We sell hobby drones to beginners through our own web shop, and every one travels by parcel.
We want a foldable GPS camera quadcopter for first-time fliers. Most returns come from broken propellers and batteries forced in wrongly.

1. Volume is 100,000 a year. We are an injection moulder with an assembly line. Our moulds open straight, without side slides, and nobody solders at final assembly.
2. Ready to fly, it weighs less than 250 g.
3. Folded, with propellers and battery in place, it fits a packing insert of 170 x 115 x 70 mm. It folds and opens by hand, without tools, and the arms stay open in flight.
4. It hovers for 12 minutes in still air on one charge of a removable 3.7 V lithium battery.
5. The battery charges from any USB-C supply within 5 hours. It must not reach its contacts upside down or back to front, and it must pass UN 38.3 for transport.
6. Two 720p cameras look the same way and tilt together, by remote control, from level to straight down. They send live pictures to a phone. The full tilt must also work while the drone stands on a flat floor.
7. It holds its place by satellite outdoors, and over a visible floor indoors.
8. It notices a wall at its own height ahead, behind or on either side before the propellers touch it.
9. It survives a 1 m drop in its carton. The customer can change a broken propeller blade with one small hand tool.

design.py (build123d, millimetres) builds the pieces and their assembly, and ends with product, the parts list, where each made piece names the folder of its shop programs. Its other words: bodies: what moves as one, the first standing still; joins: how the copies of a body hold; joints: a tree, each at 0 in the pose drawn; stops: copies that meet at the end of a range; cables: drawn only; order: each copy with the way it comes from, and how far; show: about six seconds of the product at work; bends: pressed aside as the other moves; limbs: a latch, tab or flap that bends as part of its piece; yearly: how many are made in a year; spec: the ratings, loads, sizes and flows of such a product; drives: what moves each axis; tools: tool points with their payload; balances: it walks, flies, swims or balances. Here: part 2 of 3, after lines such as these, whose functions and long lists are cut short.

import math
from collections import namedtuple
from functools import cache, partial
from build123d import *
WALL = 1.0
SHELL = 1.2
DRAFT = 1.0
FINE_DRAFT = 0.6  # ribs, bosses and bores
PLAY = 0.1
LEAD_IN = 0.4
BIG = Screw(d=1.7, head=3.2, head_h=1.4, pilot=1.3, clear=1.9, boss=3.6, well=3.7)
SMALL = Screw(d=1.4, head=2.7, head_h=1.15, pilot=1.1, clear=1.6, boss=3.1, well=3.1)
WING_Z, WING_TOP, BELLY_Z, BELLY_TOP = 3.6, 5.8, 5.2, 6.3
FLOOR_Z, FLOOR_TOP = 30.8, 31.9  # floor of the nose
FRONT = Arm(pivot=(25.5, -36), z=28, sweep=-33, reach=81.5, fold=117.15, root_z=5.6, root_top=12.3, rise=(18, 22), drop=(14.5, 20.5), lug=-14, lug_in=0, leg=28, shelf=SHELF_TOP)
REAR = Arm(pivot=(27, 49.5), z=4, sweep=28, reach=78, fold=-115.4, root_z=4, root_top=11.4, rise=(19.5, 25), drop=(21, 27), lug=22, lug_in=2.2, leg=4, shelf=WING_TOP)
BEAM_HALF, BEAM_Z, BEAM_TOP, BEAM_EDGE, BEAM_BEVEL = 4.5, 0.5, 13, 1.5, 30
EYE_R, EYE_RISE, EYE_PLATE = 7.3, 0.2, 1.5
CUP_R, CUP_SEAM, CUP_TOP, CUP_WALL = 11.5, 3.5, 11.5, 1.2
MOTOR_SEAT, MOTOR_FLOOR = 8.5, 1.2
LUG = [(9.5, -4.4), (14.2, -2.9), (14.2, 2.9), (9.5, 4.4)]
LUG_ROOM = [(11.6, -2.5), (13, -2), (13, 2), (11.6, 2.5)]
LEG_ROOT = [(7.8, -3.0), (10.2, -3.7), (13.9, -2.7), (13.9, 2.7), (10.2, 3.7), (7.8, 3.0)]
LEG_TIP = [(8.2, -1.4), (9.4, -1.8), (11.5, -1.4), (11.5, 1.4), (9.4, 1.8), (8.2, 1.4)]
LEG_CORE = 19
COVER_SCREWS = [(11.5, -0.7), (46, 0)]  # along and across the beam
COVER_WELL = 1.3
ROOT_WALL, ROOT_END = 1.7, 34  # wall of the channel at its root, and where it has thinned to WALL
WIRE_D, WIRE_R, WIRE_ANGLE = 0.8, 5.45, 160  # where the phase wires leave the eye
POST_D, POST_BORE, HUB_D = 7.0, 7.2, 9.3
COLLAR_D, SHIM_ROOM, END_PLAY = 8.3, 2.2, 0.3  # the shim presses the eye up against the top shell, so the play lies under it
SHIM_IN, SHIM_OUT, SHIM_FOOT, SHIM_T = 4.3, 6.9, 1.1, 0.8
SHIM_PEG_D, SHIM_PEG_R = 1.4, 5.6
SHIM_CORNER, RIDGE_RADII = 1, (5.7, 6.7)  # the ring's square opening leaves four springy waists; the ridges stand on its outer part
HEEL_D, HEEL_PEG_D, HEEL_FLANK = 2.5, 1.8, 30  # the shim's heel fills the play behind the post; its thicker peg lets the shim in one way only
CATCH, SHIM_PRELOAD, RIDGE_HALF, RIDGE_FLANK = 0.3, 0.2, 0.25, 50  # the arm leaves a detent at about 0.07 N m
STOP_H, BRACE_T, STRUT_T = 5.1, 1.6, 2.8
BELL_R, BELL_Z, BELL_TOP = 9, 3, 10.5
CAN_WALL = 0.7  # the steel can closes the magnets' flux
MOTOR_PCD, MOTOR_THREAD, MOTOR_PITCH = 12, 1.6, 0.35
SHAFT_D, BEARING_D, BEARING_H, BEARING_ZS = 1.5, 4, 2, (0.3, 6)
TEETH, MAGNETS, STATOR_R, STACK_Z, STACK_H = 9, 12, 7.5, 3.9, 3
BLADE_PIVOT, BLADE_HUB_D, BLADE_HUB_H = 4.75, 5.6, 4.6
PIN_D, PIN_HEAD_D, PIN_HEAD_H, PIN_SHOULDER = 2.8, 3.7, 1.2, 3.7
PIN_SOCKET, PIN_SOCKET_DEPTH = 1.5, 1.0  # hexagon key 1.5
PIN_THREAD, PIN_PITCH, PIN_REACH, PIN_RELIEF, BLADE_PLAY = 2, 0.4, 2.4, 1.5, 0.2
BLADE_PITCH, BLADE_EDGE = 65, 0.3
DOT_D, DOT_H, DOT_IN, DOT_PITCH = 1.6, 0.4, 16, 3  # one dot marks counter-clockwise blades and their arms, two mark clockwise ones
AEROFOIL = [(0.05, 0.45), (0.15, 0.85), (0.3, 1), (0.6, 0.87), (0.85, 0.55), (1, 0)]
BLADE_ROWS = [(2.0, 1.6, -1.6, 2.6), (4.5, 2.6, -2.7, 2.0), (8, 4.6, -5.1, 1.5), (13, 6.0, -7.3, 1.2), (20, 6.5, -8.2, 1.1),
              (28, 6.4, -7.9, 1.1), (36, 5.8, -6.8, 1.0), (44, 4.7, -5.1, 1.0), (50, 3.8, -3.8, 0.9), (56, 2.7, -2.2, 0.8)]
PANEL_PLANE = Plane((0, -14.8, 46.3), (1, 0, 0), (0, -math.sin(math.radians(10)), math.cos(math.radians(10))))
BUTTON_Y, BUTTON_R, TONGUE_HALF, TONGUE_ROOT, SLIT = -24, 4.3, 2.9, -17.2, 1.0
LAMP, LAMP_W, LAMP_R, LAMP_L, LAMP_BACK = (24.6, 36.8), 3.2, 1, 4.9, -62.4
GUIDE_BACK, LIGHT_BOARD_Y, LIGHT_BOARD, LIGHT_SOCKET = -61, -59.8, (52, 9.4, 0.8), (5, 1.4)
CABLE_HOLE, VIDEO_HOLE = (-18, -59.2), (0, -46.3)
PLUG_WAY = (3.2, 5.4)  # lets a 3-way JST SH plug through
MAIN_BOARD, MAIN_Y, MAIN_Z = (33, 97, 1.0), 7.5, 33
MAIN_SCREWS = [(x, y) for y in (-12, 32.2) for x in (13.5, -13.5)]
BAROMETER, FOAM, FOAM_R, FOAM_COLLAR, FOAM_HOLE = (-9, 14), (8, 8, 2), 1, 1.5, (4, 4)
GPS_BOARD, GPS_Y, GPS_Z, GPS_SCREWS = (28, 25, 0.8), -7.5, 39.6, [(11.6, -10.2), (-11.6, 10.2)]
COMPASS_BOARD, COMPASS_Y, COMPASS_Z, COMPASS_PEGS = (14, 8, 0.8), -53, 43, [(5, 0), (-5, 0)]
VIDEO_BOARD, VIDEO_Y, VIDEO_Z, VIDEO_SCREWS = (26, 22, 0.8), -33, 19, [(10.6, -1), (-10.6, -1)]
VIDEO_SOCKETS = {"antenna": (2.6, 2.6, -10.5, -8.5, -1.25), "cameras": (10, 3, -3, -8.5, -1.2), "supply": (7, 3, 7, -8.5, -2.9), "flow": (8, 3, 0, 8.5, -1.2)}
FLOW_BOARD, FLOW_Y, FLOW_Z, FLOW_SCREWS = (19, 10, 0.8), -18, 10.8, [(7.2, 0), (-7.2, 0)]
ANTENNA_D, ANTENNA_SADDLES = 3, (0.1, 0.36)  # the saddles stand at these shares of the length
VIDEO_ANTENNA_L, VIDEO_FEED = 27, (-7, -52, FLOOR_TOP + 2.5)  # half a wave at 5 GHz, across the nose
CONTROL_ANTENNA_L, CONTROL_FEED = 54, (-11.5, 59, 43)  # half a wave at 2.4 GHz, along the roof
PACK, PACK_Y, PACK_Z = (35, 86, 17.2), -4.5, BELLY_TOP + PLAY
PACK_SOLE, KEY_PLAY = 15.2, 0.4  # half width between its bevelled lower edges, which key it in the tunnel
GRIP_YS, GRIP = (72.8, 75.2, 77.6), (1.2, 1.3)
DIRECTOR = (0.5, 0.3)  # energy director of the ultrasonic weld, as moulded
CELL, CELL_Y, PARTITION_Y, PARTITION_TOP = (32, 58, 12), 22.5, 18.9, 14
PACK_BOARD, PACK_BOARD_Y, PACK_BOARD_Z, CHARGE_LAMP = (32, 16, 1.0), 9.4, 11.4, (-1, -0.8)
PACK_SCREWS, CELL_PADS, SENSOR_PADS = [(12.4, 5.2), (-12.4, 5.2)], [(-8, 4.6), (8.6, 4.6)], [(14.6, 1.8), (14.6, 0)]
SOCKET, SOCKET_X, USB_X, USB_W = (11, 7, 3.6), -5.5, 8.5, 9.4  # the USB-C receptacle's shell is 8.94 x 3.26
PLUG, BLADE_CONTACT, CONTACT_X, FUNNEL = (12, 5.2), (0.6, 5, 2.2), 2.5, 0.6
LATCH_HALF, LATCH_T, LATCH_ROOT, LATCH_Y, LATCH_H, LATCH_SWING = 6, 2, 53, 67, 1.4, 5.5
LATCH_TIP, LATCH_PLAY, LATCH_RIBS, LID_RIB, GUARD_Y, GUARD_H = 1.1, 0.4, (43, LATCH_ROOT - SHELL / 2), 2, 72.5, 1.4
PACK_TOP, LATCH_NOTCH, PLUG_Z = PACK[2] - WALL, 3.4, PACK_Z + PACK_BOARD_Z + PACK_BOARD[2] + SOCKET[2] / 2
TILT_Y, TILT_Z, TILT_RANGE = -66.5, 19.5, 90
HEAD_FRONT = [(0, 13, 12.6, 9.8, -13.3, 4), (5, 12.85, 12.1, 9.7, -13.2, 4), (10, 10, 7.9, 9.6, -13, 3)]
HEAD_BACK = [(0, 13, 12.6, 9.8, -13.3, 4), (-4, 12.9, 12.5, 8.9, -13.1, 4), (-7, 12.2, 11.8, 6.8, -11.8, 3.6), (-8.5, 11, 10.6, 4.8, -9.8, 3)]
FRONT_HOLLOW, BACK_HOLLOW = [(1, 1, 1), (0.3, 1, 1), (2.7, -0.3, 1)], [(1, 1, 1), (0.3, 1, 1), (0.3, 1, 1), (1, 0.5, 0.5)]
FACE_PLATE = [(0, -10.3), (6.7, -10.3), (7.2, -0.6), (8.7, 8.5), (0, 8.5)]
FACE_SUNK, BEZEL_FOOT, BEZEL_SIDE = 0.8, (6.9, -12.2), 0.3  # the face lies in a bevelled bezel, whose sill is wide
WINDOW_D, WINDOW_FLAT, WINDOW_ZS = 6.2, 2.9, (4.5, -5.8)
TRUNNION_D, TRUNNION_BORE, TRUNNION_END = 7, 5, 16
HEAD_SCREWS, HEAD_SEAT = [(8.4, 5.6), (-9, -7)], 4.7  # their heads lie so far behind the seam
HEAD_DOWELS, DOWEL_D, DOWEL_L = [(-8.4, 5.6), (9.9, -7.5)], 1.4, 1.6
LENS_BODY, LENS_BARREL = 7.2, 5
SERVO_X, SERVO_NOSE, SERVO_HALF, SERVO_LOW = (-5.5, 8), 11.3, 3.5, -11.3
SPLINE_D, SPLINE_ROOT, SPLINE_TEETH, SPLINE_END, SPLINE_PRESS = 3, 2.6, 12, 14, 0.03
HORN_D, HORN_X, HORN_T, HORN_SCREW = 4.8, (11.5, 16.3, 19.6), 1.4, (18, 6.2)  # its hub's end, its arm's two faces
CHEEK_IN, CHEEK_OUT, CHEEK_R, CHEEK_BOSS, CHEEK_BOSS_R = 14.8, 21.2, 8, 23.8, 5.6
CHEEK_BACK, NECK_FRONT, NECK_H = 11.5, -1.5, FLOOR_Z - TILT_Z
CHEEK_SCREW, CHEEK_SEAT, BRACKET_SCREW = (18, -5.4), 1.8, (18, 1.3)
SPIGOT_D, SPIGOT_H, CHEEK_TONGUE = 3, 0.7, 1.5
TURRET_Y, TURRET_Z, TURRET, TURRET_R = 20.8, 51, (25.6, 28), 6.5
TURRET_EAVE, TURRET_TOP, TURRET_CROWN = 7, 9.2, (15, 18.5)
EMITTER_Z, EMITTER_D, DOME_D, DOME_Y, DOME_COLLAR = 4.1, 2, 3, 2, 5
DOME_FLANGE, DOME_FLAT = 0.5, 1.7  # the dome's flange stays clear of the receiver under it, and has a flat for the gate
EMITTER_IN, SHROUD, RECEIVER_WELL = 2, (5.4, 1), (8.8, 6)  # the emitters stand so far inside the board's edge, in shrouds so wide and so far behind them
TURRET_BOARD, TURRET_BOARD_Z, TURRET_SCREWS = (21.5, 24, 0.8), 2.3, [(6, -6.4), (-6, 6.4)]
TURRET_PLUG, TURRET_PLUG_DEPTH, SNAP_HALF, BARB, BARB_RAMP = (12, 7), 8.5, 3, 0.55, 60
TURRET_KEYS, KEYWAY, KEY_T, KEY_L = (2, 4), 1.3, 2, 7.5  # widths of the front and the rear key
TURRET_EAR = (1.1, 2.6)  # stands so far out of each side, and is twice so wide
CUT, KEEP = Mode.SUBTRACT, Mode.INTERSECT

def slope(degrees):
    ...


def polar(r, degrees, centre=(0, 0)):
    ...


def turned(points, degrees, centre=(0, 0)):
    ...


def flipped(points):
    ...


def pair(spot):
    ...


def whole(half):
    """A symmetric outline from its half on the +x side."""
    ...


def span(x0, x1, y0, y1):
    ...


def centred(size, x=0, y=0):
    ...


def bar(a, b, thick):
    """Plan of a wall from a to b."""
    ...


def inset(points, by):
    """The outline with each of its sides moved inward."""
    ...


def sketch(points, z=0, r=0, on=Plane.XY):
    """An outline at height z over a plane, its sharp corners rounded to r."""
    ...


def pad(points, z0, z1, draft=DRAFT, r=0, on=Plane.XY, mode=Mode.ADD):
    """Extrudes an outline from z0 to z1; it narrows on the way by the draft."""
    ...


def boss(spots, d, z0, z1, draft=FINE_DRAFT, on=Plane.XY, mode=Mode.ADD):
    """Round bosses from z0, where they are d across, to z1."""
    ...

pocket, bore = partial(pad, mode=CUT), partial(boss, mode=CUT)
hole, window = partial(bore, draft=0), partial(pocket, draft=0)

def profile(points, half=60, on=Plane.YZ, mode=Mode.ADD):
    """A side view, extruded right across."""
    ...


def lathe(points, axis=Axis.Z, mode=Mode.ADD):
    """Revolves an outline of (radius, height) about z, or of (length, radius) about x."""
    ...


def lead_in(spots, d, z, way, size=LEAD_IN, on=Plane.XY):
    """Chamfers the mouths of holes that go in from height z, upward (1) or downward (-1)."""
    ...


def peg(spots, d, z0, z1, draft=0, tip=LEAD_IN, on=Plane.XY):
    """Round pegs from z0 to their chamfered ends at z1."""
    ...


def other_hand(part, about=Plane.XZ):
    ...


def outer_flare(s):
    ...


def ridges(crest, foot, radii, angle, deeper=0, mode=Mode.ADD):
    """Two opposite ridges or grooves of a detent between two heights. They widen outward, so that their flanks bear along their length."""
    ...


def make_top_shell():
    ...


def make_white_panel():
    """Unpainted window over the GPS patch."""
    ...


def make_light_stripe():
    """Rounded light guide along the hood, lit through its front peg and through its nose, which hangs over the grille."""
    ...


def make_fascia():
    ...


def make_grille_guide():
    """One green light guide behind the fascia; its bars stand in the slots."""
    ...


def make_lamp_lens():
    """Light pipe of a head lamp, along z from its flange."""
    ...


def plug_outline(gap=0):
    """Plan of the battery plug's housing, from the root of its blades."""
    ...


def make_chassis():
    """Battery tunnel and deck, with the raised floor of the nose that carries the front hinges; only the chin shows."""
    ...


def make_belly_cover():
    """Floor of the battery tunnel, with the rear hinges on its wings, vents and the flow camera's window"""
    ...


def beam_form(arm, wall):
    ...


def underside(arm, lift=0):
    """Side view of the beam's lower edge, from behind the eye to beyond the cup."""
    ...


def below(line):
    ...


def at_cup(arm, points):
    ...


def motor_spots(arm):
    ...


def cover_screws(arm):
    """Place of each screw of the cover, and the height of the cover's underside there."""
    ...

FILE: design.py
@cache
def arm_part(arm):
    """A channel, open below, from the hollow eye to the motor cup."""
    eye, cup, top = [(0, 0)], [(arm.reach, 0)], arm.root_top + EYE_RISE
    floor_z = MOTOR_SEAT - MOTOR_FLOOR
    with BuildPart() as channel:
        add(beam_form(arm, WALL))
        bore(cup, 2 * (CUP_R + 1.6), floor_z - 0.2, BEAM_TOP + 1, -DRAFT)
    with BuildPart() as part:
        add(beam_form(arm, 0))
        profile(below(underside(arm)), on=Plane.XZ, mode=CUT)
        hole(cup, 2 * (CUP_R + PLAY), -1, CUP_SEAM)
        bore(cup, 2 * CUP_R - 0.5, CUP_TOP - 0.7, BEAM_TOP + 1, -BEAM_BEVEL)
        hole(eye, 2 * (EYE_R + PLAY), 0, arm.root_z + EYE_PLATE)
        boss(eye, 2 * EYE_R, arm.root_z + EYE_PLATE, top, DRAFT)
        # motor cup with its bevelled rim, and the hollow lug over the leg
        rim = CUP_R - (CUP_TOP - CUP_SEAM) * slope(DRAFT)
        with BuildSketch(Plane.XZ):
            with Locations((arm.reach, 0)):
                Polygon((0, CUP_SEAM), (CUP_R, CUP_SEAM), (rim, CUP_TOP - 0.6), (rim - 0.6, CUP_TOP), (0, CUP_TOP), align=None)
        revolve(axis=Axis((arm.reach, 0, 0), (0, 0, 1)))
        loft([sketch(at_cup(arm, LUG), CUP_SEAM), sketch(at_cup(arm, inset(LUG, 0.15)), CUP_TOP - 1.6)], ruled=True)
        bore(cup, 2 * (CUP_R - CUP_WALL - 0.25), MOTOR_SEAT, CUP_TOP + 1, -DRAFT)
        bore(cup, 2 * (CUP_R - CUP_WALL), CUP_SEAM - 1, floor_z, DRAFT)
        if arm is FRONT:
            pocket(at_cup(arm, LUG_ROOM), CUP_SEAM - 1, CUP_TOP + 1, -FINE_DRAFT)
        add(channel.part, mode=CUT)
        # eye: hub, its webs to the rim, to the wall that meets the stop and to the first boss, wire room and wire exit
        bore(eye, 2 * (EYE_R - WALL), arm.root_z, arm.root_top - ROOT_WALL + 0.15, DRAFT)
        boss(eye, HUB_D - PLAY, arm.root_z + EYE_PLATE, arm.root_top - 0.3, -FINE_DRAFT)
        knot = (COVER_SCREWS[0][0] - SMALL.well / 2 - WALL - PLAY - STRUT_T / 2, COVER_SCREWS[0][1])
        webs = [bar(eye[0], end, BRACE_T) for end in (polar(EYE_R - WALL / 2, -75), polar(EYE_R - WALL / 2, -135), knot)]
        strut = bar((knot[0], 0.2), (knot[0], WALL - outer_flare(knot[0])), STRUT_T)
        for web in (*webs, strut):
            pad(web, arm.root_z + EYE_PLATE, arm.root_top - 0.6, -FINE_DRAFT)
        pad(bar(knot, COVER_SCREWS[0], BRACE_T), arm.root_z + COVER_WELL + WALL + PLAY, arm.root_top - 0.6, -FINE_DRAFT)
        bore(eye, POST_BORE, arm.root_z, top + 1)
        window(turned(span(WIRE_R - 0.75, WIRE_R + 0.55, -2.3, 2.3), WIRE_ANGLE - 5), arm.root_top - 2.5, top + 1, r=0.6)
        # motor seat and bosses of the cover
        hole(motor_spots(arm), MOTOR_THREAD + 0.2, floor_z - 1, MOTOR_SEAT + 1)
        hole(cup, 5, floor_z - 1, MOTOR_SEAT + 1)
        window(centred((3, 4), arm.reach - 7.6), floor_z - 1, MOTOR_SEAT + 1, r=1)
        for (spot, z), roof in zip(cover_screws(arm), (arm.root_top - WALL, BEAM_TOP - WALL, floor_z)):
            boss([spot], SMALL.boss, z + COVER_WELL + WALL, roof + 0.2, -FINE_DRAFT)
            hole([spot], SMALL.pilot, z, min(roof, z + 8))
    return part.part


def leg_section(arm, z):
    """The leg's outline at a height; all legs taper alike, and the short ones end sooner."""
    k = -z / FRONT.leg
    return [(a + (c - a) * k, b + (d - b) * k) for (a, b), (c, d) in zip(LEG_ROOT, LEG_TIP)]


def leg_core(arm, wall):
    """The hollow of the leg, open to the top"""
    low = -min(arm.leg - wall, LEG_CORE - wall)
    plans = ((leg_section(arm, low), low), (LEG_ROOT, 0), (inset(LEG_ROOT, -PLAY), CUP_SEAM + 1))
    with BuildPart() as core:
        loft([sketch(at_cup(arm, inset(plan, wall)), z) for plan, z in plans], ruled=True)
    return core.part


@cache
def cover_part(arm):
    """Closes eye, channel and cup from below, and carries the leg or foot."""
    eye, cup = [(0, 0)], [(arm.reach, 0)]
    with BuildPart() as cover:
        add(beam_form(arm, WALL + PLAY))
        profile(underside(arm) + underside(arm, WALL)[::-1], on=Plane.XZ, mode=KEEP)
        boss(eye, 2 * EYE_R, arm.root_z, arm.root_z + EYE_PLATE, 0)
        hole(eye, POST_BORE + PLAY, 0, BEAM_TOP)
        lead_in(eye, POST_BORE + PLAY, arm.root_z, 1, 0.3)
        # detent grooves for the open and the folded arm, so deep that the ridges seat on both flanks
        for angle in (90, 90 - abs(arm.fold)):
            ridges(arm.root_z + CATCH, arm.root_z - PLAY, (POST_D / 2, EYE_R + PLAY), angle, deeper=0.08, mode=CUT)
        # dish under the cup, lug and hollow leg
        boss(cup, 2 * CUP_R, CUP_SEAM, 0, 2)
        pad(at_cup(arm, LUG), CUP_SEAM, 0, 2)
        loft([sketch(at_cup(arm, LEG_ROOT), 0), sketch(at_cup(arm, leg_section(arm, -arm.leg)), -arm.leg)], ruled=True)
        bore(cup, 2 * (CUP_R - CUP_WALL), WALL, CUP_SEAM + 1, -DRAFT)
        add(leg_core(arm, WALL), mode=CUT)
        for spot, z in cover_screws(arm):
            boss([spot], SMALL.well + 2 * WALL, z + WALL / 2, z + COVER_WELL + WALL, 0)
            hole([spot], SMALL.well, z - 1, z + COVER_WELL)
            hole([spot], SMALL.clear, z, z + 4)
    return cover.part


def marked_arm(arm, dots):
    """The arm with as many dots beside its motor as its blades carry."""
    with BuildPart() as marked:
        add(arm_part(arm))
        boss([(arm.reach - DOT_IN - DOT_PITCH * k, 0) for k in range(dots)], DOT_D, BEAM_TOP - WALL / 2, BEAM_TOP + DOT_H)
    return marked.part


def make_front_left_arm():
    return marked_arm(FRONT, 2)


def make_front_right_arm():
    return other_hand(marked_arm(FRONT, 1))


def make_rear_left_arm():
    return other_hand(marked_arm(REAR, 1))


def make_rear_right_arm():
    return marked_arm(REAR, 2)


def make_front_left_cover():
    return cover_part(FRONT)


def make_front_right_cover():
    return other_hand(cover_part(FRONT))


def make_rear_left_cover():
    return other_hand(cover_part(REAR))


def make_rear_right_cover():
    return cover_part(REAR)


def make_detent_shim():
    """A waisted spring ring on two pegged feet; its two ridges click into the grooves under the eye, and the heel over its inner foot keeps the loaded arm level"""
    top, toe, heel = SHIM_FOOT + SHIM_T, [(SHIM_PEG_R, 0)], [(-SHIM_PEG_R, 0)]
    with BuildPart() as shim:
        boss([(0, 0)], 2 * SHIM_OUT, SHIM_FOOT, top, 0)
        window(centred((2 * SHIM_IN, 2 * SHIM_IN)), 0, top + 1, r=SHIM_CORNER)
        for spot, foot_d, peg_d in ((toe, 2.2, SHIM_PEG_D), (heel, HEEL_D, HEEL_PEG_D)):
            boss(spot, foot_d, 0, SHIM_FOOT, 0)
            peg(spot, peg_d, 0, -WALL, tip=0.3)
        boss(heel, HEEL_D, top, SHIM_ROOM, HEEL_FLANK)
        ridges(SHIM_ROOM + CATCH + SHIM_PRELOAD, top, RIDGE_RADII, 90)
    return shim.part


# ================================================================ propellers

def camber_point(row, share, lift=0):
    """A point of the blade's camber line, so far along the chord from its nose."""
    s, lead, trail, _ = row
    twist = min(BLADE_PITCH / (2 * math.pi * (s + BLADE_PIVOT)), 0.34, 0.085 * (s - 1))
    y, camber = lead + (trail - lead) * share, 0.035 * (lead - trail) * min(s / 13, 1)
    return Vector(s, y, BLADE_HUB_H / 2 + 0.012 * s + twist * y + 4 * camber * share * (1 - share) + lift)


def blade_section(row):
    """Back and face meet in a round nose and thin out to the trailing edge."""
    shares, sides = [0] + [share for share, _ in AEROFOIL], []
    for way in (1, -1):
        points = [camber_point(row, 0)] + [camber_point(row, share, way * (BLADE_EDGE + (row[3] - BLADE_EDGE) * k) / 2) for share, k in AEROFOIL]
        tangents = [Vector(0, 0, way * 1.4 * row[3]), (points[-1] - points[-2]) / (1 - math.sqrt(shares[-2]))]
        sides.append(Edge.make_spline(points, tangents, parameters=[math.sqrt(share) for share in shares], scale=False))
    return Face(Wire([sides[0], Edge.make_line(sides[0] @ 1, sides[1] @ 1), sides[1]]))


def blade_part(dots):
    """A counter-clockwise blade with its dots on top, near the root."""
    with BuildPart() as blade:
        boss([(0, 0)], BLADE_HUB_D, 0, BLADE_HUB_H, 0)
        fillet(blade.edges().sort_by(Axis.Z)[-1], 0.35)
        loft([blade_section(row) for row in BLADE_ROWS])
        for row in BLADE_ROWS[3:3 + dots]:
            spot = camber_point(row, 0.45)
            boss([(spot.X, spot.Y)], DOT_D, spot.Z, spot.Z + row[3] / 2 + DOT_H)
        hole([(0, 0)], PIN_D + 0.2, -1, BLADE_HUB_H)
        hole([(0, 0)], PIN_HEAD_D + 0.25, PIN_SHOULDER - BLADE_PLAY, BLADE_HUB_H + 1)
    return blade.part


def make_blade_ccw():
    return blade_part(1)


def make_blade_cw():
    return other_hand(blade_part(2))


def pin_outline():
    top = PIN_SHOULDER + PIN_HEAD_H
    return [(0, -PIN_REACH), (PIN_THREAD / 2, -PIN_REACH), (PIN_THREAD / 2, -PIN_PITCH), (PIN_RELIEF / 2, -PIN_PITCH), (PIN_RELIEF / 2, 0),
            (PIN_D / 2, 0), (PIN_D / 2, PIN_SHOULDER), (PIN_HEAD_D / 2, PIN_SHOULDER), (PIN_HEAD_D / 2, top - 0.35), (PIN_HEAD_D / 2 - 0.4, top), (0, top)]


def make_blade_screw():
    """M2 shoulder screw of class 10.9: tightened to 0.15 N m, it bottoms on the bell and leaves the blade free."""
    with BuildPart() as screw:
        lathe(pin_outline())
        with BuildSketch(Plane.XY.offset(PIN_SHOULDER + PIN_HEAD_H)):
            RegularPolygon(PIN_SOCKET / 2, 6, major_radius=False)
        extrude(amount=-PIN_SOCKET_DEPTH, mode=CUT)
    return screw.part


# ================================================================ camera, drawn about its tilt axis

@cache
def head_form(front, wall):
    """One half of the head as a solid, so far under its skin."""
    rows, hollow, way = (HEAD_FRONT, FRONT_HOLLOW, 1) if front else (HEAD_BACK, BACK_HOLLOW, -1)
    sections = []
    for (ahead, upper, lower, top, bottom, r), walls in zip(rows, hollow):
        back, side, end = (wall * k for k in walls)
        sections.append(sketch(whole([(lower - side, bottom + end), (upper - side, top - end)]), ahead - way * back, r - end, Plane.XZ))
    with BuildPart() as head:
        loft(sections, ruled=True)
    return head.part


def head_half(front):
    """Shell of one half of the head, with half of each hollow trunnion."""
    add(head_form(front, 0))
    boss([(0, 0)], TRUNNION_D, -TRUNNION_END, TRUNNION_END, 0, on=Plane.YZ)
    for way in (1, -1):
        boss([(0, 0)], TRUNNION_D + 2, way * 12.3, way * (CHEEK_IN - 0.35), 0, on=Plane.YZ)
    window(span(-20, 20, -20, 20), 0, -10 if front else 10, on=Plane.XZ)
    add(head_form(front, SHELL), mode=CUT)
    hole([(0, 0)], TRUNNION_BORE, -20, 20, on=Plane.YZ)


def face_seat():
    return HEAD_FRONT[-1][0] - FACE_SUNK - SHELL


def lens_seat():
    return HEAD_FRONT[-1][0] - FRONT_HOLLOW[-1][0] * SHELL


def servo_cradle(front, xs):
    """Ribs that hold the servo's case and square the lens modules, and the bosses of screws and dowels"""
    way = 1 if front else -1
    with BuildPart() as ribs:
        for x in xs:
            pad(centred((SHELL, 30), x, 0), 0, way * 10, -FINE_DRAFT, on=Plane.XZ)
        window(span(-12, 12, SERVO_LOW - PLAY, SERVO_HALF + PLAY), -way, way * (SERVO_HALF + PLAY * (not front)), on=Plane.XZ)
        pad(span(SERVO_X[0] - SHELL - PLAY, SERVO_X[0] - PLAY, -15, SERVO_LOW + 1.2), 0, way * 10, -FINE_DRAFT, on=Plane.XZ)
        boss(HEAD_SCREWS, SMALL.clear + 2.2, 0, way * 10, -FINE_DRAFT, on=Plane.XZ)
        boss(HEAD_DOWELS, DOWEL_D + 2 * WALL, 0, way * 10, -FINE_DRAFT, on=Plane.XZ)
        if front:
            for z in WINDOW_ZS:
                for x, _ in pair(((LENS_BODY + PLAY + SHELL) / 2, z)):
                    pad(centred((SHELL, 5), x, z), lens_seat() - 1.5, 10, 0, on=Plane.XZ)
        else:
            boss(HEAD_SCREWS, SMALL.well + 2.2, -SERVO_HALF - 0.2, -10, -FINE_DRAFT, on=Plane.XZ)
        add(head_form(front, WALL / 2), mode=KEEP)
    return ribs.part


def face_outline(gap=0):
    return inset(whole(FACE_PLATE), -gap)


def make_camera_front():
    face, lenses = HEAD_FRONT[-1][0], [(0, z) for z in WINDOW_ZS]
    mouth = inset(whole([(0, BEZEL_FOOT[1]), BEZEL_FOOT, *FACE_PLATE[2:]]), -PLAY - BEZEL_SIDE)
    with BuildPart() as shell:
        head_half(True)
        add(servo_cradle(True, (7.2,)))
        window(face_outline(PLAY), face_seat(), face + 1, r=2.3, on=Plane.XZ)
        loft([sketch(face_outline(PLAY), face - FACE_SUNK, 2.3, Plane.XZ), sketch(mouth, face, 2.5, Plane.XZ)], ruled=True, mode=CUT)
        hole(lenses, LENS_BARREL + 0.05, lens_seat() - 1, face, on=Plane.XZ)
        lead_in(lenses, LENS_BARREL + 0.05, lens_seat(), 1, 0.3, Plane.XZ)
        hole(HEAD_SCREWS, SMALL.pilot, -1, 4.2, on=Plane.XZ)
        peg(HEAD_DOWELS, DOWEL_D, 0, -DOWEL_L, tip=0.3, on=Plane.XZ)
    return shell.part


def make_camera_back():
    with BuildPart() as shell:
        head_half(False)
        add(servo_cradle(False, (-3.5, 4)))
        bore(HEAD_SCREWS, SMALL.well, -HEAD_SEAT, -10, -FINE_DRAFT, on=Plane.XZ)
        hole(HEAD_SCREWS, SMALL.clear, 1, -HEAD_SEAT - 1, on=Plane.XZ)
        hole(HEAD_DOWELS, DOWEL_D + 0.15, 1, -DOWEL_L - 0.5, on=Plane.XZ)
    return shell.part


def make_camera_face():
    with BuildPart() as plate:
        pad(face_outline(), 0, SHELL, 0, r=2.2)
        hole([(0, z) for z in WINDOW_ZS], WINDOW_D + 0.05, -1, 2)
    return plate.part


def make_camera_window():
    with BuildPart() as pane:
        boss([(0, 0)], WINDOW_D, 0, SHELL + PLAY, 0)
        chamfer(pane.edges().sort_by(Axis.Z)[-1], 0.15)
        window(span(WINDOW_FLAT, WINDOW_D, -2, 2), 0, 2 * SHELL)  # flat for the gate
    return pane.part


@cache
def cheek_form(upper, wall):
    """One cheek above or below the tilt axis, on the +x side: a drum with a coned end."""
    r, way, top = CHEEK_R - wall, 1 if upper else -1, NECK_H - wall
    with BuildPart() as cheek:
        with BuildSketch(Plane.YZ.offset(CHEEK_IN - 1)):
            Circle(r)
            if upper:
                Polygon((NECK_FRONT + wall - 0.2, 0), (CHEEK_BACK - wall, 0), (CHEEK_BACK - wall - 0.2, top), (NECK_FRONT + wall, top), align=None)
            else:
                with Locations(((CHEEK_BACK - CHEEK_R) / 2, 0)):
                    SlotCenterToCenter(CHEEK_BACK - CHEEK_R, 2 * r)
        extrude(amount=10)
        # the sides lean; the upper cheek's inner side leans toward its twin, as the plate lies between them
        lean, far = NECK_H * slope(DRAFT), way * NECK_H
        inner = CHEEK_IN + wall + (-lean if upper and not wall else lean)
        profile([(CHEEK_IN + wall, 0), (CHEEK_OUT - wall, 0), (CHEEK_OUT - wall - lean, far), (inner, far)], on=Plane.XZ, mode=KEEP)
        root, end = CHEEK_OUT - wall - 0.4, CHEEK_BOSS - wall
        lathe([(root, 0), (end, 0), (end, CHEEK_BOSS_R - 0.55 * wall), (root, r - 0.3)], Axis.X)
        profile([(0, 0), (end, 0), (end - lean, far), (0, far)], on=Plane.XZ, mode=KEEP)
    return cheek.part


def cheek_well():
    """Plan of the notch that a cheek's screw is sunk in."""
    x, y = CHEEK_SCREW
    return span(x - SMALL.well / 2, x + SMALL.well / 2, -CHEEK_R - 2, y + SMALL.well / 2)


def make_camera_bracket():
    """The upper halves of both cheeks, joined by a plate under the nose."""
    block_z = NECK_H - 5.8
    with BuildPart() as blocks:
        pad(span(CHEEK_IN, CHEEK_BOSS, -CHEEK_R, CHEEK_SCREW[1] + 2.5), 0, CHEEK_R, -DRAFT)
        pad(span(CHEEK_IN, CHEEK_BOSS, -CHEEK_R, BRACKET_SCREW[1] + 2), block_z, NECK_H, -DRAFT)
        add(cheek_form(True, SHELL / 2), mode=KEEP)
    with BuildPart() as seat:
        pad(span(CHEEK_IN, CHEEK_BOSS, HORN_SCREW[1] - SMALL.boss / 2, HORN_SCREW[1] + SMALL.boss / 2), HORN_T / 2, NECK_H, -FINE_DRAFT)
        add(cheek_form(True, SHELL / 2), mode=KEEP)
    with BuildPart() as bracket:
        add(cheek_form(True, 0))
        add(cheek_form(True, SHELL), mode=CUT)
        add(blocks.part)
        hole([(0, 0)], TRUNNION_D + 0.2, CHEEK_IN - 1, CHEEK_IN + 2, on=Plane.YZ)
        pocket(cheek_well(), CHEEK_SEAT, NECK_H, -DRAFT, r=1.4)
        hole([CHEEK_SCREW], SMALL.clear, -1, 3)
        hole([CHEEK_SCREW], SPIGOT_D + 0.05, -1, SPIGOT_H + PLAY)
        hole([BRACKET_SCREW], BIG.pilot, NECK_H - 4.6, NECK_H + 1)
        mirror(about=Plane.YZ)
        pad(span(-CHEEK_IN, CHEEK_IN, NECK_FRONT, CHEEK_BACK - 0.2), NECK_H - SHELL, NECK_H, 0)
        # seat of the servo's horn, and the way out for the cables
        add(seat.part)
        hole([HORN_SCREW], SMALL.pilot, 0, NECK_H - SHELL)
        window(centred(PLUG_WAY, CABLE_HOLE[0], CABLE_HOLE[1] - TILT_Y), NECK_H - 2, NECK_H + 1, r=0.5)
    return bracket.part


@cache
def make_left_cheek_cap():
    """The lower half of a tilt bearing: a spigot round its screw pilots it, and a tongue at its back clocks it."""
    back = CHEEK_BACK - SHELL - PLAY
    with BuildPart() as blocks:
        for y0, y1 in ((-CHEEK_R, CHEEK_SCREW[1] + 1.7), (back - SHELL, CHEEK_BACK)):
            pad(span(CHEEK_IN, CHEEK_BOSS, y0, y1), 0, -CHEEK_R, -DRAFT)
        add(cheek_form(False, SHELL / 2), mode=KEEP)
    with BuildPart() as cap:
        add(cheek_form(False, 0))
        add(cheek_form(False, SHELL), mode=CUT)
        add(blocks.part)
        hole([(0, 0)], TRUNNION_D + 0.2, CHEEK_IN - 1, CHEEK_IN + 2, on=Plane.YZ)
        peg([CHEEK_SCREW], SPIGOT_D, 0, SPIGOT_H, tip=0.3)
        pad(span(CHEEK_IN + SHELL + 0.03, CHEEK_OUT - SHELL - 0.03, back - SHELL, back), 0, CHEEK_TONGUE, 5)
        hole([CHEEK_SCREW], SMALL.pilot, 1, -4.1)
    return cap.part


def make_right_cheek_cap():
    return other_hand(make_left_cheek_cap(), Plane.YZ)


def spline(less=0):
    return [polar(((SPLINE_D, SPLINE_ROOT)[k % 2] - less) / 2, 180 * k / SPLINE_TEETH) for k in range(2 * SPLINE_TEETH)]


def make_servo_horn():
    """Pressed and screwed on the servo's spline, through the trunnion; its slotted arm is screwed to the bracket"""
    (end, inner, outer), (x, y) = HORN_X, HORN_SCREW
    with BuildPart() as horn:
        peg([(0, 0)], HORN_D, inner, end, FINE_DRAFT, 0.2, Plane.YZ)
        boss([(0, 0)], HORN_D, inner, outer, 0, on=Plane.YZ)
        pad(span(0, y + SMALL.clear / 2 + SHELL, -HORN_T / 2, HORN_T / 2), inner, outer, 0, on=Plane.YZ)
        window(span(x - SMALL.clear / 2, outer + 1, y - SMALL.clear / 2, y + SMALL.clear / 2), -HORN_T, HORN_T, r=0.7)
        window(spline(SPLINE_PRESS), end - 1, SPLINE_END, on=Plane.YZ)
        bore([(0, 0)], SMALL.clear, SPLINE_END, outer + 1, -FINE_DRAFT, on=Plane.YZ)
    return horn.part


# ================================================================ obstacle turret

@cache
def turret_form(wall):
    body, crown = inset(centred(TURRET), wall), inset(centred(TURRET_CROWN), 0.25 * wall)
    r = TURRET_R - wall
    with BuildPart() as cap:
        loft([sketch(body, SHELL - wall, r), sketch(inset(body, 0.15), TURRET_EAVE - 0.65 * wall, r - 0.15), sketch(crown, TURRET_TOP - wall, 1.5)], ruled=True)
    return cap.part

def emitter_planes():
    """One plane on each side of the turret, facing out, and how far out its wall lies."""
    return [(Plane((0, 0, 0), (*polar(1, a + 90), 0), (*polar(1, a), 0)), out) for a, out in zip((0, 90, 180, 270), (TURRET[0] / 2 + TURRET_EAR[0], TURRET[1] / 2) * 2)]


def turret_ear(front=-TURRET_EAR[1]):
    return span(TURRET[0] / 2 - 0.6, TURRET[0] / 2 + TURRET_EAR[0], front, TURRET_EAR[1])


def light_screens():
    """Walls that stand on the board: a well round the receiver, and a shroud round each emitter"""
    board_top, (width, behind) = TURRET_BOARD_Z + TURRET_BOARD[2], SHROUD
    rooms = [centred(RECEIVER_WELL, 0, DOME_Y)]
    rooms += [turned(span(TURRET_BOARD[k % 2] / 2 - EMITTER_IN - behind, TURRET[1], -width / 2, width / 2), 90 * k) for k in range(4)]
    with BuildPart() as screens:
        for room in rooms:
            pad(inset(room, -WALL), board_top, TURRET_TOP, -FINE_DRAFT)
            pocket(room, board_top, TURRET_TOP, FINE_DRAFT)
        add(turret_form(SHELL / 2), mode=KEEP)
    return screens.part


def turret_leg():
    """Side view of one barbed leg, from its root inside round to its root outside; a pull draws it out over the barb's ramp"""
    x, depth, ramp = TURRET_PLUG[0] / 2 - 0.05, TURRET_PLUG_DEPTH, BARB / slope(BARB_RAMP)
    return [(x - 1.3, 0), (x - 1.1, -depth - 2), (x - 0.3, -depth - 2), (x + BARB, -depth - ramp - 0.3), (x + BARB, -depth - ramp), (x, -depth), (x - 0.1, 0)]


def make_turret_cap():
    """Opaque, with the receiver's collar on top and an eye to each side; the eyes are open to the rim"""
    with BuildPart() as cap:
        add(turret_form(0))
        for hand in (list, flipped):
            pad(hand(turret_ear()), SHELL, TURRET_EAVE - 0.9, 2)
            pad(hand(turret_ear(0)), SHELL, TURRET_EAVE - 0.2, 2)
        boss([(0, DOME_Y)], DOME_COLLAR + 0.2, TURRET_TOP - PLAY, TURRET_TOP + 1.1, 4)
        boss([(0, DOME_Y)], DOME_COLLAR + 2.2, TURRET_TOP - PLAY, TURRET_TOP + 0.3, 70)
        add(turret_form(SHELL), mode=CUT)
        add(light_screens())
        boss(TURRET_SCREWS, SMALL.boss, TURRET_BOARD_Z + TURRET_BOARD[2], TURRET_TOP - 0.6, -FINE_DRAFT)
        hole(TURRET_SCREWS, SMALL.pilot, 0, TURRET_TOP - 1.3)
        hole([(0, DOME_Y)], DOME_D + 0.05, TURRET_EAVE, TURRET_TOP + 2)
        hole([(0, DOME_Y)], DOME_D + 1.6, TURRET_EAVE, TURRET_TOP - WALL)
        for plane, out in emitter_planes():
            pad([(-EMITTER_D / 2 - PLAY, 0), (EMITTER_D / 2 + PLAY, 0), (EMITTER_D / 2, EMITTER_Z), (-EMITTER_D / 2, EMITTER_Z)], 10.5, out + 1, 0, on=plane, mode=CUT)
            hole([(0, EMITTER_Z)], EMITTER_D, 10.5, out + 1, on=plane)
    return cap.part


def make_turret_base():
    """Its tabs close the cap's eyes from below; two barbed legs and two unequal keys plug into the roof."""
    leg = turret_leg()
    with BuildPart() as legs:
        for hand in (list, flipped):
            profile(hand(leg), SNAP_HALF + 1, on=Plane.XZ)
        pad(span(-9, 9, -SNAP_HALF, SNAP_HALF), 0, -TURRET_PLUG_DEPTH - 3, mode=KEEP)
    with BuildPart() as base:
        pad(centred(TURRET), 0, SHELL, 0, r=TURRET_R)
        for hand in (list, flipped):
            pad(hand(turret_ear()), 0, SHELL, 0)
            window(hand(span(leg[-1][0], leg[-1][0] + SHELL, -SNAP_HALF - 0.2, SNAP_HALF + 0.2)), 0, SHELL + 1)
        for (plane, out), thick in zip(emitter_planes(), (SHELL + TURRET_EAR[0], SHELL) * 2):
            pad(span(-EMITTER_D / 2 + 0.05, EMITTER_D / 2 - 0.05, SHELL, EMITTER_Z - 0.7), out - PLAY - thick, out - PLAY, 0, on=plane)
            hole([(0, EMITTER_Z)], EMITTER_D, out - 3, out + 1, on=plane)
        boss(TURRET_SCREWS, SMALL.well + 2 * SHELL, SHELL, TURRET_BOARD_Z, 0)
        hole(TURRET_SCREWS, SMALL.well, -1, TURRET_BOARD_Z - WALL)
        hole(TURRET_SCREWS, SMALL.clear, 0, 5)
        add(legs.part)
        for width, way in zip(TURRET_KEYS, (-1, 1)):
            key = centred((width, KEY_T), 0, way * (TURRET_PLUG[1] + 2 * KEYWAY - KEY_T - PLAY) / 2)
            pad(key, LEAD_IN - KEY_L, 0, -FINE_DRAFT)
            pad(key, LEAD_IN - KEY_L, -KEY_L, 40)
        window(centred((7, 4.6)), -1, SHELL + 1, r=1)
    return base.part


def make_turret_dome():
    """Light guide over the infrared receiver: the cone in its top turns level echoes from all sides downward."""
    r = DOME_D / 2
    with BuildPart() as dome:
        lathe([(0, -DOME_FLANGE), (r + 0.6, -DOME_FLANGE), (r + 0.6, 0), (r, 0), (r - 0.04, 3.1), (r - 0.15, 3.3), (r - 0.45, 3.3), (0, 3.3 - r + 0.45)])
        window(span(DOME_FLAT, DOME_D, -r, r), -WALL, 0)
    return dome.part


# ================================================================ battery, drawn from the middle of its lower front edge

def pack_outline(wall=0):
    return inset(centred(PACK, 0, PACK[1] / 2), wall)


def pack_spots():
    return [(x, y + PACK_BOARD_Y) for x, y in PACK_SCREWS]


def pack_form(wall, floor):
    """The case as a solid, so far under its skin."""
    sole = PACK_SOLE - math.sqrt(2) * floor
    with BuildPart() as form:
        pad(pack_outline(wall), PACK_TOP, floor, FINE_DRAFT, r=2 - wall)
        profile(whole([(sole - 1, -1), (sole + PACK[2], PACK[2])]), PACK[1] + 1, on=Plane.XZ, mode=KEEP)
    return form.part


def make_battery_case():
    """Closed but for its top, its two sockets and the latch; its ribbed tail stands out of the hull as a grip."""
    port_z = PACK_BOARD_Z + PACK_BOARD[2] - PLAY
    with BuildPart() as partition:
        pad(span(-PACK[0], SENSOR_PADS[0][0] - WALL, PARTITION_Y - SHELL / 2, PARTITION_Y + SHELL / 2), PARTITION_TOP, 0, -FINE_DRAFT)
        for x, _ in CELL_PADS:
            pocket(centred((1.6, 3), x, PARTITION_Y), 3.5, PACK_TOP, -DRAFT)
        add(pack_form(WALL / 2, WALL / 2), mode=KEEP)
    with BuildPart() as case:
        add(pack_form(0, 0))
        for y in GRIP_YS:
            for x, _ in pair((PACK[0] / 2, y)):
                pad(centred(GRIP, x, y), PACK_TOP, 3, FINE_DRAFT)
        add(pack_form(SHELL, WALL), mode=CUT)
        # a partition keeps the charger's warmth off the cell; the leads lie in its slots
        add(partition.part)
        boss(pack_spots(), SMALL.boss, PACK_BOARD_Z, WALL - PLAY, -FINE_DRAFT)
        hole(pack_spots(), SMALL.pilot, PACK_BOARD_Z - 7, PACK_BOARD_Z + 1)
        for x in (SOCKET_X, USB_X):
            pad(span(x - SHELL / 2, x + SHELL / 2, 0.7, 3), PACK_BOARD_Z, WALL - PLAY, -FINE_DRAFT)
        for x, w in ((SOCKET_X, SOCKET[0] + 0.2), (USB_X, USB_W)):
            pocket(span(x - w / 2, x + w / 2, -1, 1.5), port_z, PACK[2], -DRAFT)
        window(span(-LATCH_HALF - 0.5, LATCH_HALF + 0.5, PACK[1] - 2, PACK[1] + 1), PACK_TOP - LATCH_NOTCH, PACK[2])
    return case.part


def make_battery_lid():
    """The latch is a tongue of the lid, rooted in a frame of ribs: its barb springs into the deck, and a thumb between the guards lets it go at 3.5 to 4 N."""
    inner, rim, lamp = PACK[0] / 2 - SHELL - 0.05, (PACK[0] - SHELL) / 2, [(CHARGE_LAMP[0], PACK_BOARD_Y + CHARGE_LAMP[1])]
    director = lambda at: [(at - DIRECTOR[0] / 2, PACK_TOP), (at, PACK_TOP - DIRECTOR[1]), (at + DIRECTOR[0] / 2, PACK_TOP)]
    with BuildPart() as lid:
        pad(pack_outline(), PACK_TOP, PACK[2], 0, r=2)
        for hand in (list, flipped):
            window(hand(span(LATCH_HALF, LATCH_HALF + SLIT, LATCH_ROOT, PACK[1] + 1)), PACK_TOP - 1, PACK[2] + 1)
            pad(hand(span(LATCH_HALF + SLIT, LATCH_HALF + SLIT + SHELL, GUARD_Y, PACK[1])), PACK[2], PACK[2] + GUARD_H, 0)
            pad(hand(span(LATCH_HALF + SLIT, LATCH_HALF + SLIT + SHELL, LATCH_RIBS[0], PACK[1] - SHELL - PLAY)), PACK_TOP, PACK_TOP - LID_RIB, 0)
            for y in (28, 68):
                pad(hand(span(inner - SHELL, inner, y - 6, y + 6)), PACK_TOP, PACK_TOP - 1.2, 0)
            pad(hand(director(rim)), -1, 1 - PACK[1], 0, on=Plane.XZ)
        for way in (1, -1):
            pad(director(PACK[1] - SHELL / 2), way * (LATCH_HALF + SLIT), way * (inner - 1), 0, on=Plane.YZ)
        for y in LATCH_RIBS:
            pad(centred((2 * inner - PLAY, SHELL), 0, y), PACK_TOP, PACK_TOP - LID_RIB, 0)
        under = [(LATCH_RIBS[0], PACK[2] - LATCH_T), (LATCH_Y, PACK[2] - LATCH_T), (PACK[1], PACK[2] - LATCH_TIP)]  # its tip is thinned to clear the cell
        profile(under + [(PACK[1], PACK_TOP), (LATCH_RIBS[0], PACK_TOP)], LATCH_HALF)
        profile([(LATCH_Y - 3.2, PACK[2]), (LATCH_Y, PACK[2]), (LATCH_Y, PACK[2] + LATCH_H), (LATCH_Y - 0.4, PACK[2] + LATCH_H)], LATCH_HALF - 0.5)
        for y in GRIP_YS[1:]:
            pad(centred((2 * LATCH_HALF - 2, GRIP[1]), 0, y), PACK[2], PACK[2] + 0.4, 30)
        # the charger's lamp shows through a tube that ends just over it
        boss(lamp, 3.2, PACK_TOP, PACK_BOARD_Z + PACK_BOARD[2] + 1.2, 0)
        hole(lamp, 1.2, PACK_BOARD_Z, PACK[2] + 1)
    return lid.part


# ================================================================ boards, bare

def bare_board(size, screws=(), r=2):
    with BuildPart() as board:
        pad(centred(size), 0, size[2], 0, r=r)
        if screws:
            hole(screws, SMALL.clear, -1, 2)
    return board.part


def main_holes():
    return [(x, y - MAIN_Y) for x, y in MAIN_SCREWS]


def make_main_board():
    return bare_board(MAIN_BOARD, main_holes(), r=1)


def make_light_board():
    return bare_board(LIGHT_BOARD, r=1)


def make_turret_board():
    return bare_board(TURRET_BOARD, TURRET_SCREWS, r=5)


def make_battery_board():
    return bare_board(PACK_BOARD, PACK_SCREWS, r=1)


def make_foam_collar():
    """Stands round the barometer. Only it is taped, on both faces, so that the foam over the sensor's port stays dry."""
    with BuildPart() as collar:
        pad(centred(FOAM), 0, FOAM_COLLAR, 0, r=FOAM_R)
        window(centred(FOAM_HOLE), -1, FOAM_COLLAR + 1, r=FOAM_R)
    return collar.part


def make_barometer_foam():
    with BuildPart() as foam:
        pad(centred(FOAM), 0, FOAM[2], 0, r=FOAM_R)
    return foam.part


# ================================================================ bought parts

def make_pan_screw(d, length, head, head_h, point):
    with BuildPart() as screw:
        lathe([(0, -length), (d / 2 - 0.4 * point, -length), (d / 2, point - length), (d / 2, 0), (head / 2, 0), (head / 2, 0.58 * head_h), (0.35 * head, head_h), (0, head_h)])
        for size in ((0.55 * head, 0.4), (0.4, 0.55 * head)):
            window(centred(size), 0.35 * head_h, head_h + 1)
    return screw.part


def make_tapping_screw(size, length):
    return make_pan_screw(size.d, length, size.head, size.head_h, 0.8 * size.d)


def make_motor_base():
    """Three tapped ears and the bearing tube"""
    with BuildPart() as base:
        with BuildSketch():
            Circle(3.6)
            with PolarLocations(MOTOR_PCD / 4, 3):
                SlotCenterToCenter(MOTOR_PCD / 2, 3.4)
            with PolarLocations(MOTOR_PCD / 2, 3):
                Circle(MOTOR_THREAD / 2, mode=CUT)
        extrude(amount=2)
        boss([(0, 0)], 5.4, 2, BEARING_ZS[1] + BEARING_H, 0)
        hole([(0, 0)], 3, -1, 9)
        hole([(0, 0)], BEARING_D, -1, BEARING_ZS[0] + BEARING_H)
        hole([(0, 0)], BEARING_D, BEARING_ZS[1], 9)
    return base.part


def make_motor_stator():
    """Nine laminated teeth with their windings."""
    with BuildPart() as stator:
        with BuildSketch(Plane.XY.offset(STACK_Z)):
            Circle(STATOR_R)
            Circle(STATOR_R - 0.6, mode=CUT)
            with PolarLocations(STATOR_R, TEETH, 180 / TEETH):
                Rectangle(2, 1, mode=CUT)
            Circle(3.6)
            with PolarLocations(5.2, TEETH):
                Rectangle(3.8, 1.1)
            Circle(2.7, mode=CUT)
        extrude(amount=STACK_H)
        with BuildPart(mode=Mode.PRIVATE) as coil:
            pad(centred((2.5, STACK_H + 1.8), 0, STACK_Z + STACK_H / 2), 3.8, 6.7, 0, r=1, on=Plane.YZ)
        with PolarLocations(0, TEETH):
            add(coil.part)
    return stator.part


def make_motor_bell():
    """Spoked bell with twelve magnets, its shaft and the collar that holds the shaft in."""
    under = BELL_TOP - PIN_REACH
    with BuildPart() as bell:
        lathe([(0, -0.9), (1.3, -0.9), (1.3, 0.25), (SHAFT_D / 2, 0.25), (SHAFT_D / 2, under), (BELL_R - CAN_WALL, under), (BELL_R - CAN_WALL, BELL_Z),
               (BELL_R, BELL_Z), (BELL_R, BELL_Z + 0.8), (BELL_R - 0.2, BELL_Z + 1), (BELL_R, BELL_Z + 1.2),
               (BELL_R, BELL_TOP - 0.4), (BELL_R - 0.4, BELL_TOP), (1.2, BELL_TOP), (1.2, BELL_TOP + 0.3), (0.75, BELL_TOP + 0.3), (0.6, BELL_TOP), (0, BELL_TOP)])
        with BuildSketch(Plane.XY.offset(under)) as windows:
            Circle(BELL_R - 1.3)
            Circle(2.3, mode=CUT)
            Rectangle(2 * BELL_R, 3.8, mode=CUT)
            Rectangle(1.4, 2 * BELL_R, mode=CUT)
            fillet(windows.vertices().filter_by(lambda v: math.hypot(v.X, v.Y) > 5), 0.9)
        extrude(amount=3, mode=CUT)
        hole(pair((BLADE_PIVOT, 0)), PIN_THREAD, under, BELL_TOP)
        with Locations((0, 0, STACK_Z + STACK_H / 2)):
            with PolarLocations(STATOR_R + 0.65, MAGNETS):
                Box(0.9, 3, STACK_H + 0.6)
    return bell.part


def make_motor_bearing():
    with BuildPart() as bearing:
        boss([(0, 0)], BEARING_D, 0, BEARING_H, 0)
        hole([(0, 0)], SHAFT_D + 0.02, -1, 3)
    return bearing.part


def make_servo():
    """Case of a 2 g servo, its output along +x"""
    with BuildPart() as servo:
        pad(span(-SERVO_HALF, SERVO_HALF, SERVO_LOW, SERVO_HALF), *SERVO_X, 0, r=0.6, on=Plane.YZ)
        boss([(0, 0)], 6.4, SERVO_X[1], SERVO_NOSE, 0, on=Plane.YZ)
        hole([(0, 0)], SPLINE_D + 0.04, SERVO_X[1], SERVO_NOSE + 1, on=Plane.YZ)
    return servo.part


def make_servo_output():
    with BuildPart() as output:
        boss([(0, 0)], SPLINE_D, SERVO_X[1], SERVO_NOSE, 0, on=Plane.YZ)
        pad(spline(), SERVO_NOSE, SPLINE_END - 0.3, 0, on=Plane.YZ)
        boss([(0, 0)], SPLINE_ROOT - PLAY, SPLINE_END - 0.3, SPLINE_END, 30, on=Plane.YZ)
        hole([(0, 0)], SMALL.pilot, SPLINE_END - 5, SPLINE_END + 1, on=Plane.YZ)
    return output.part


def make_lens_module():
    """Square holder over the sensor, and lens barrel, looking along +z from the holder's shoulder"""
    with BuildPart() as module:
        pad(centred((LENS_BODY, LENS_BODY)), 0, -3.1, 0)
        peg([(0, 0)], LENS_BARREL, 0, 1.1, tip=0.2)
        bore([(0, 0)], 3.6, 1.1, 0.6, 50)
    return module.part


def module_board(size, screws, parts):
    """A bought module: its board, and (width, length, x, y, height) of the parts above or below it."""
    with BuildPart() as module:
        add(bare_board(size, screws, 1))
        for w, l, x, y, h in parts:
            pad(centred((w, l), x, y), size[2] / 2, h + size[2] * (h > 0), 0)
    return module.part


def make_gps_module():
    """18 mm ceramic patch above; receiver can and the sockets for main board and compass below"""
    return module_board(GPS_BOARD, GPS_SCREWS, [(18, 18, 0, 1.5, 4), (13, 11, 0, 0, -1.6), (6, 3, 5.5, -10.5, -1.6), (4, 7, 10.5, 6, -1.6)])


def make_compass_module():
    """Magnetometer and socket below"""
    return module_board(COMPASS_BOARD, COMPASS_PEGS, [(3, 3, 0, -2, -0.9), (6, 3, 0, 2.3, -1.6)])


def make_video_board():
    """Processor and Wi-Fi can above; memory and all sockets below; it records to the phone"""
    return module_board(VIDEO_BOARD, VIDEO_SCREWS, [(12, 12, 0, 3.5, 1.4), (12, 6, 0, -6.5, 1.8), (9, 9, 0, 0, -1.1), *VIDEO_SOCKETS.values()])


def make_flow_camera():
    """Optical-flow sensor, looking down"""
    with BuildPart() as camera:
        add(module_board(FLOW_BOARD, FLOW_SCREWS, [(LENS_BODY, LENS_BODY, 0, 0, -2.6), (6, 3, 0, -3, 2.4)]))
        boss([(0, 0)], LENS_BARREL, -2.6, BELLY_Z + 0.3 - FLOW_Z, 0)
    return camera.part


def make_antenna(length):
    """Sleeve dipole along x from its feed: a quarter wave of sleeve and one of core"""
    with BuildPart() as antenna:
        r, sleeve = ANTENNA_D / 2, 0.46 * length
        lathe([(0, 0), (length, 0), (length, 0.5), (sleeve + 1, 0.5), (sleeve, r), (0, r)], Axis.X)
    return antenna.part


def make_cell():
    with BuildPart() as cell:
        pad(centred((CELL[0], CELL[2]), 0, CELL[2] / 2), 0, -CELL[1], 0, r=2.5, on=Plane.XZ)
    return cell.part


def make_battery_socket():
    """Two-pole blade socket on the battery's board, its funnelled mouth at y = 0"""
    with BuildPart() as socket:
        pad(centred(SOCKET, 0, SOCKET[1] / 2), 0, SOCKET[2], 0)
        half, depth = (BLADE_CONTACT[0] + 0.04) / 2, BLADE_CONTACT[1] + 0.5
        for x in (CONTACT_X, -CONTACT_X):
            window([(x + a, y) for a, y in whole([(half + FUNNEL, 0), (half, 2 * FUNNEL), (half, depth)])], 0.3, SOCKET[2] - 0.3)
    return socket.part


def make_battery_plug():
    """Its mate, soldered under the main board and drawn from the root of its pointed blades"""
    thick, length, height = BLADE_CONTACT
    with BuildPart() as plug:
        pad(plug_outline(), -height, MAIN_Z - PLUG_Z, 0)
        pad(plug_outline(), -height, -height - LEAD_IN, 45)
        for x in (CONTACT_X, -CONTACT_X):
            pad([(x + a, y) for a, y in whole([(thick / 2, 0), (thick / 2, length - 0.6), (thick / 6, length)])], -height / 2, height / 2, 0)
    return plug.part


# ================================================================ where things stand

# corner: arm, side, way of the bell's first pivot, ways of its two blades, sense of rotation seen from above
Corner = namedtuple("Corner", "name arm side bell blades sense")
CORNERS = [Corner("front left", FRONT, 1, 159, (50, 288), -1), Corner("front right", FRONT, -1, 150, (177, 235), 1),
           Corner("rear left", REAR, 1, 114, (79, 176), 1), Corner("rear right", REAR, -1, 255, (144, 93), -1)]
BLADES = [(c, k) for sense in (1, -1) for c in CORNERS if c.sense == sense for k in (0, 1)]
UPSIDE_DOWN, FACING_FRONT = Rot(180, 0, 0), Rot(90, 0, 0)
HEAD = Pos(0, TILT_Y, TILT_Z)
TURRET_SEAT = Pos(0, TURRET_Y, TURRET_Z)
BATTERY = Pos(0, PACK_Y, PACK_Z)


def heading(corner):
    return corner.arm.sweep if corner.side > 0 else 180 - corner.arm.sweep


def fold(corner):
    return corner.arm.fold * corner.side


def on_arm(corner, s=0, t=0, z=0):
    """A place on an arm; +t is the side that it folds to."""
    x, y = corner.arm.pivot
    return Pos(x * corner.side, y, corner.arm.z) * Rot(0, 0, heading(corner)) * Pos(s, t * math.copysign(1, fold(corner)), z)


def motor(corner, z=0):
    return on_arm(corner, corner.arm.reach, 0, MOTOR_SEAT + z)


def bell(corner):
    return Pos(motor(corner).position) * Rot(0, 0, corner.bell)


def blade(corner, k):
    return Pos((bell(corner) * Pos(BLADE_PIVOT * (1, -1)[k], 0, BELL_TOP)).position) * Rot(0, 0, corner.blades[k])


if __name__ == "__main__":
    front_left, front_right, rear_left, rear_right = CORNERS
    base, stator, rotor, bearing = make_motor_base(), make_motor_stator(), make_motor_bell(), make_motor_bearing()
    shim, blade_ccw, blade_cw, blade_screw = make_detent_shim(), make_blade_ccw(), make_blade_cw(), make_blade_screw()
    lamp_lens, camera_window, lens_module = make_lamp_lens(), make_camera_window(), make_lens_module()
    shell_screw, short_screw, long_screw = make_tapping_screw(BIG, 5), make_tapping_screw(SMALL, 4), make_tapping_screw(SMALL, 5)
    head_screw, motor_screw = make_tapping_screw(SMALL, 8), make_pan_screw(MOTOR_THREAD, 3, 3.2, 1.3, 0.2)  # ISO 7045 M1.6
    assembly = Compound(children=[
        Location() * make_chassis(),  # Chassis-1
        Location() * make_top_shell(),  # Top shell-1
        Location() * make_belly_cover(),  # Belly cover-1
        PANEL_PLANE.location * make_white_panel(),  # White panel-1
        Location() * make_light_stripe(),  # Light stripe-1
        Location() * make_fascia(),  # Fascia-1
        Location() * make_grille_guide(),  # Grille guide-1
        *[Pos(x, LAMP_BACK, z) * FACING_FRONT * lamp_lens for x, z in pair(LAMP)],  # Lamp lens
        on_arm(front_left) * make_front_left_arm(),  # Front left arm-1
        on_arm(front_right) * make_front_right_arm(),  # Front right arm-1
        on_arm(rear_left) * make_rear_left_arm(),  # Rear left arm-1
        on_arm(rear_right) * make_rear_right_arm(),  # Rear right arm-1
        on_arm(front_left) * make_front_left_cover(),  # Front left cover-1
        on_arm(front_right) * make_front_right_cover(),  # Front right cover-1
        on_arm(rear_left) * make_rear_left_cover(),  # Rear left cover-1
        on_arm(rear_right) * make_rear_right_cover(),  # Rear right cover-1
        *[on_arm(c, z=c.arm.shelf - c.arm.z) * shim for c in CORNERS],  # Detent shim
        *[motor(c) * base for c in CORNERS],  # Motor base
        *[motor(c) * stator for c in CORNERS],  # Motor stator
        *[motor(c, z) * bearing for c in CORNERS for z in BEARING_ZS],  # Motor bearing
        *[bell(c) * rotor for c in CORNERS],  # Motor bell
        *[blade(c, k) * blade_ccw for c, k in BLADES[:4]],  # Blade CCW
        *[blade(c, k) * blade_cw for c, k in BLADES[4:]],  # Blade CW
        *[blade(c, k) * blade_screw for c in CORNERS for k in (0, 1)],  # Blade screw
        HEAD * make_camera_bracket(),  # Camera bracket-1
        HEAD * make_left_cheek_cap(),  # Left cheek cap-1
        HEAD * make_right_cheek_cap(),  # Right cheek cap-1
        HEAD * make_camera_front(),  # Camera front-1
        HEAD * make_camera_back(),  # Camera back-1
        HEAD * Pos(0, -face_seat(), 0) * FACING_FRONT * make_camera_face(),  # Camera face-1
        *[HEAD * Pos(0, -face_seat(), z) * FACING_FRONT * camera_window for z in WINDOW_ZS],  # Camera window
        *[HEAD * Pos(0, -lens_seat(), z) * FACING_FRONT * lens_module for z in WINDOW_ZS],  # Lens module
        HEAD * make_servo(),  # Tilt servo-1
        HEAD * make_servo_output(),  # Servo output-1
        HEAD * make_servo_horn(),  # Servo horn-1
        TURRET_SEAT * make_turret_base(),  # Turret base-1
        TURRET_SEAT * make_turret_cap(),  # Turret cap-1
        TURRET_SEAT * Pos(0, DOME_Y, TURRET_TOP - WALL) * make_turret_dome(),  # Turret dome-1
        TURRET_SEAT * Pos(0, 0, TURRET_BOARD_Z) * make_turret_board(),  # Turret board-1
        Pos(0, MAIN_Y, MAIN_Z) * make_main_board(),  # Main board-1
        Pos(*BAROMETER, MAIN_Z + MAIN_BOARD[2]) * make_foam_collar(),  # Foam collar-1
        Pos(*BAROMETER, MAIN_Z + MAIN_BOARD[2] + FOAM_COLLAR) * make_barometer_foam(),  # Barometer foam-1
        Pos(0, LIGHT_BOARD_Y + LIGHT_BOARD[2], FLOOR_TOP + LIGHT_BOARD[1] / 2) * FACING_FRONT * make_light_board(),  # Light board-1
        Pos(0, GPS_Y, GPS_Z) * make_gps_module(),  # GPS module-1
        Pos(0, COMPASS_Y, COMPASS_Z) * make_compass_module(),  # Compass module-1
        Pos(0, VIDEO_Y, VIDEO_Z) * make_video_board(),  # Video board-1
        Pos(0, FLOW_Y, FLOW_Z) * make_flow_camera(),  # Flow camera-1
        Pos(*VIDEO_FEED) * make_antenna(VIDEO_ANTENNA_L),  # Antenna-1
        Pos(*CONTROL_FEED) * Rot(0, 0, -90) * make_antenna(CONTROL_ANTENNA_L),  # Control antenna-1
        Pos(SOCKET_X, PACK_Y, PLUG_Z) * make_battery_plug(),  # Battery plug-1
        BATTERY * make_battery_case(),  # Battery case-1
        BATTERY * make_battery_lid(),  # Battery lid-1
        BATTERY * Pos(0, CELL_Y, WALL) * make_cell(),  # Cell-1
        BATTERY * Pos(0, PACK_BOARD_Y, PACK_BOARD_Z) * make_battery_board(),  # Battery board-1
        BATTERY * Pos(SOCKET_X, 0, PACK_BOARD_Z + PACK_BOARD[2]) * make_battery_socket(),  # Battery socket-1
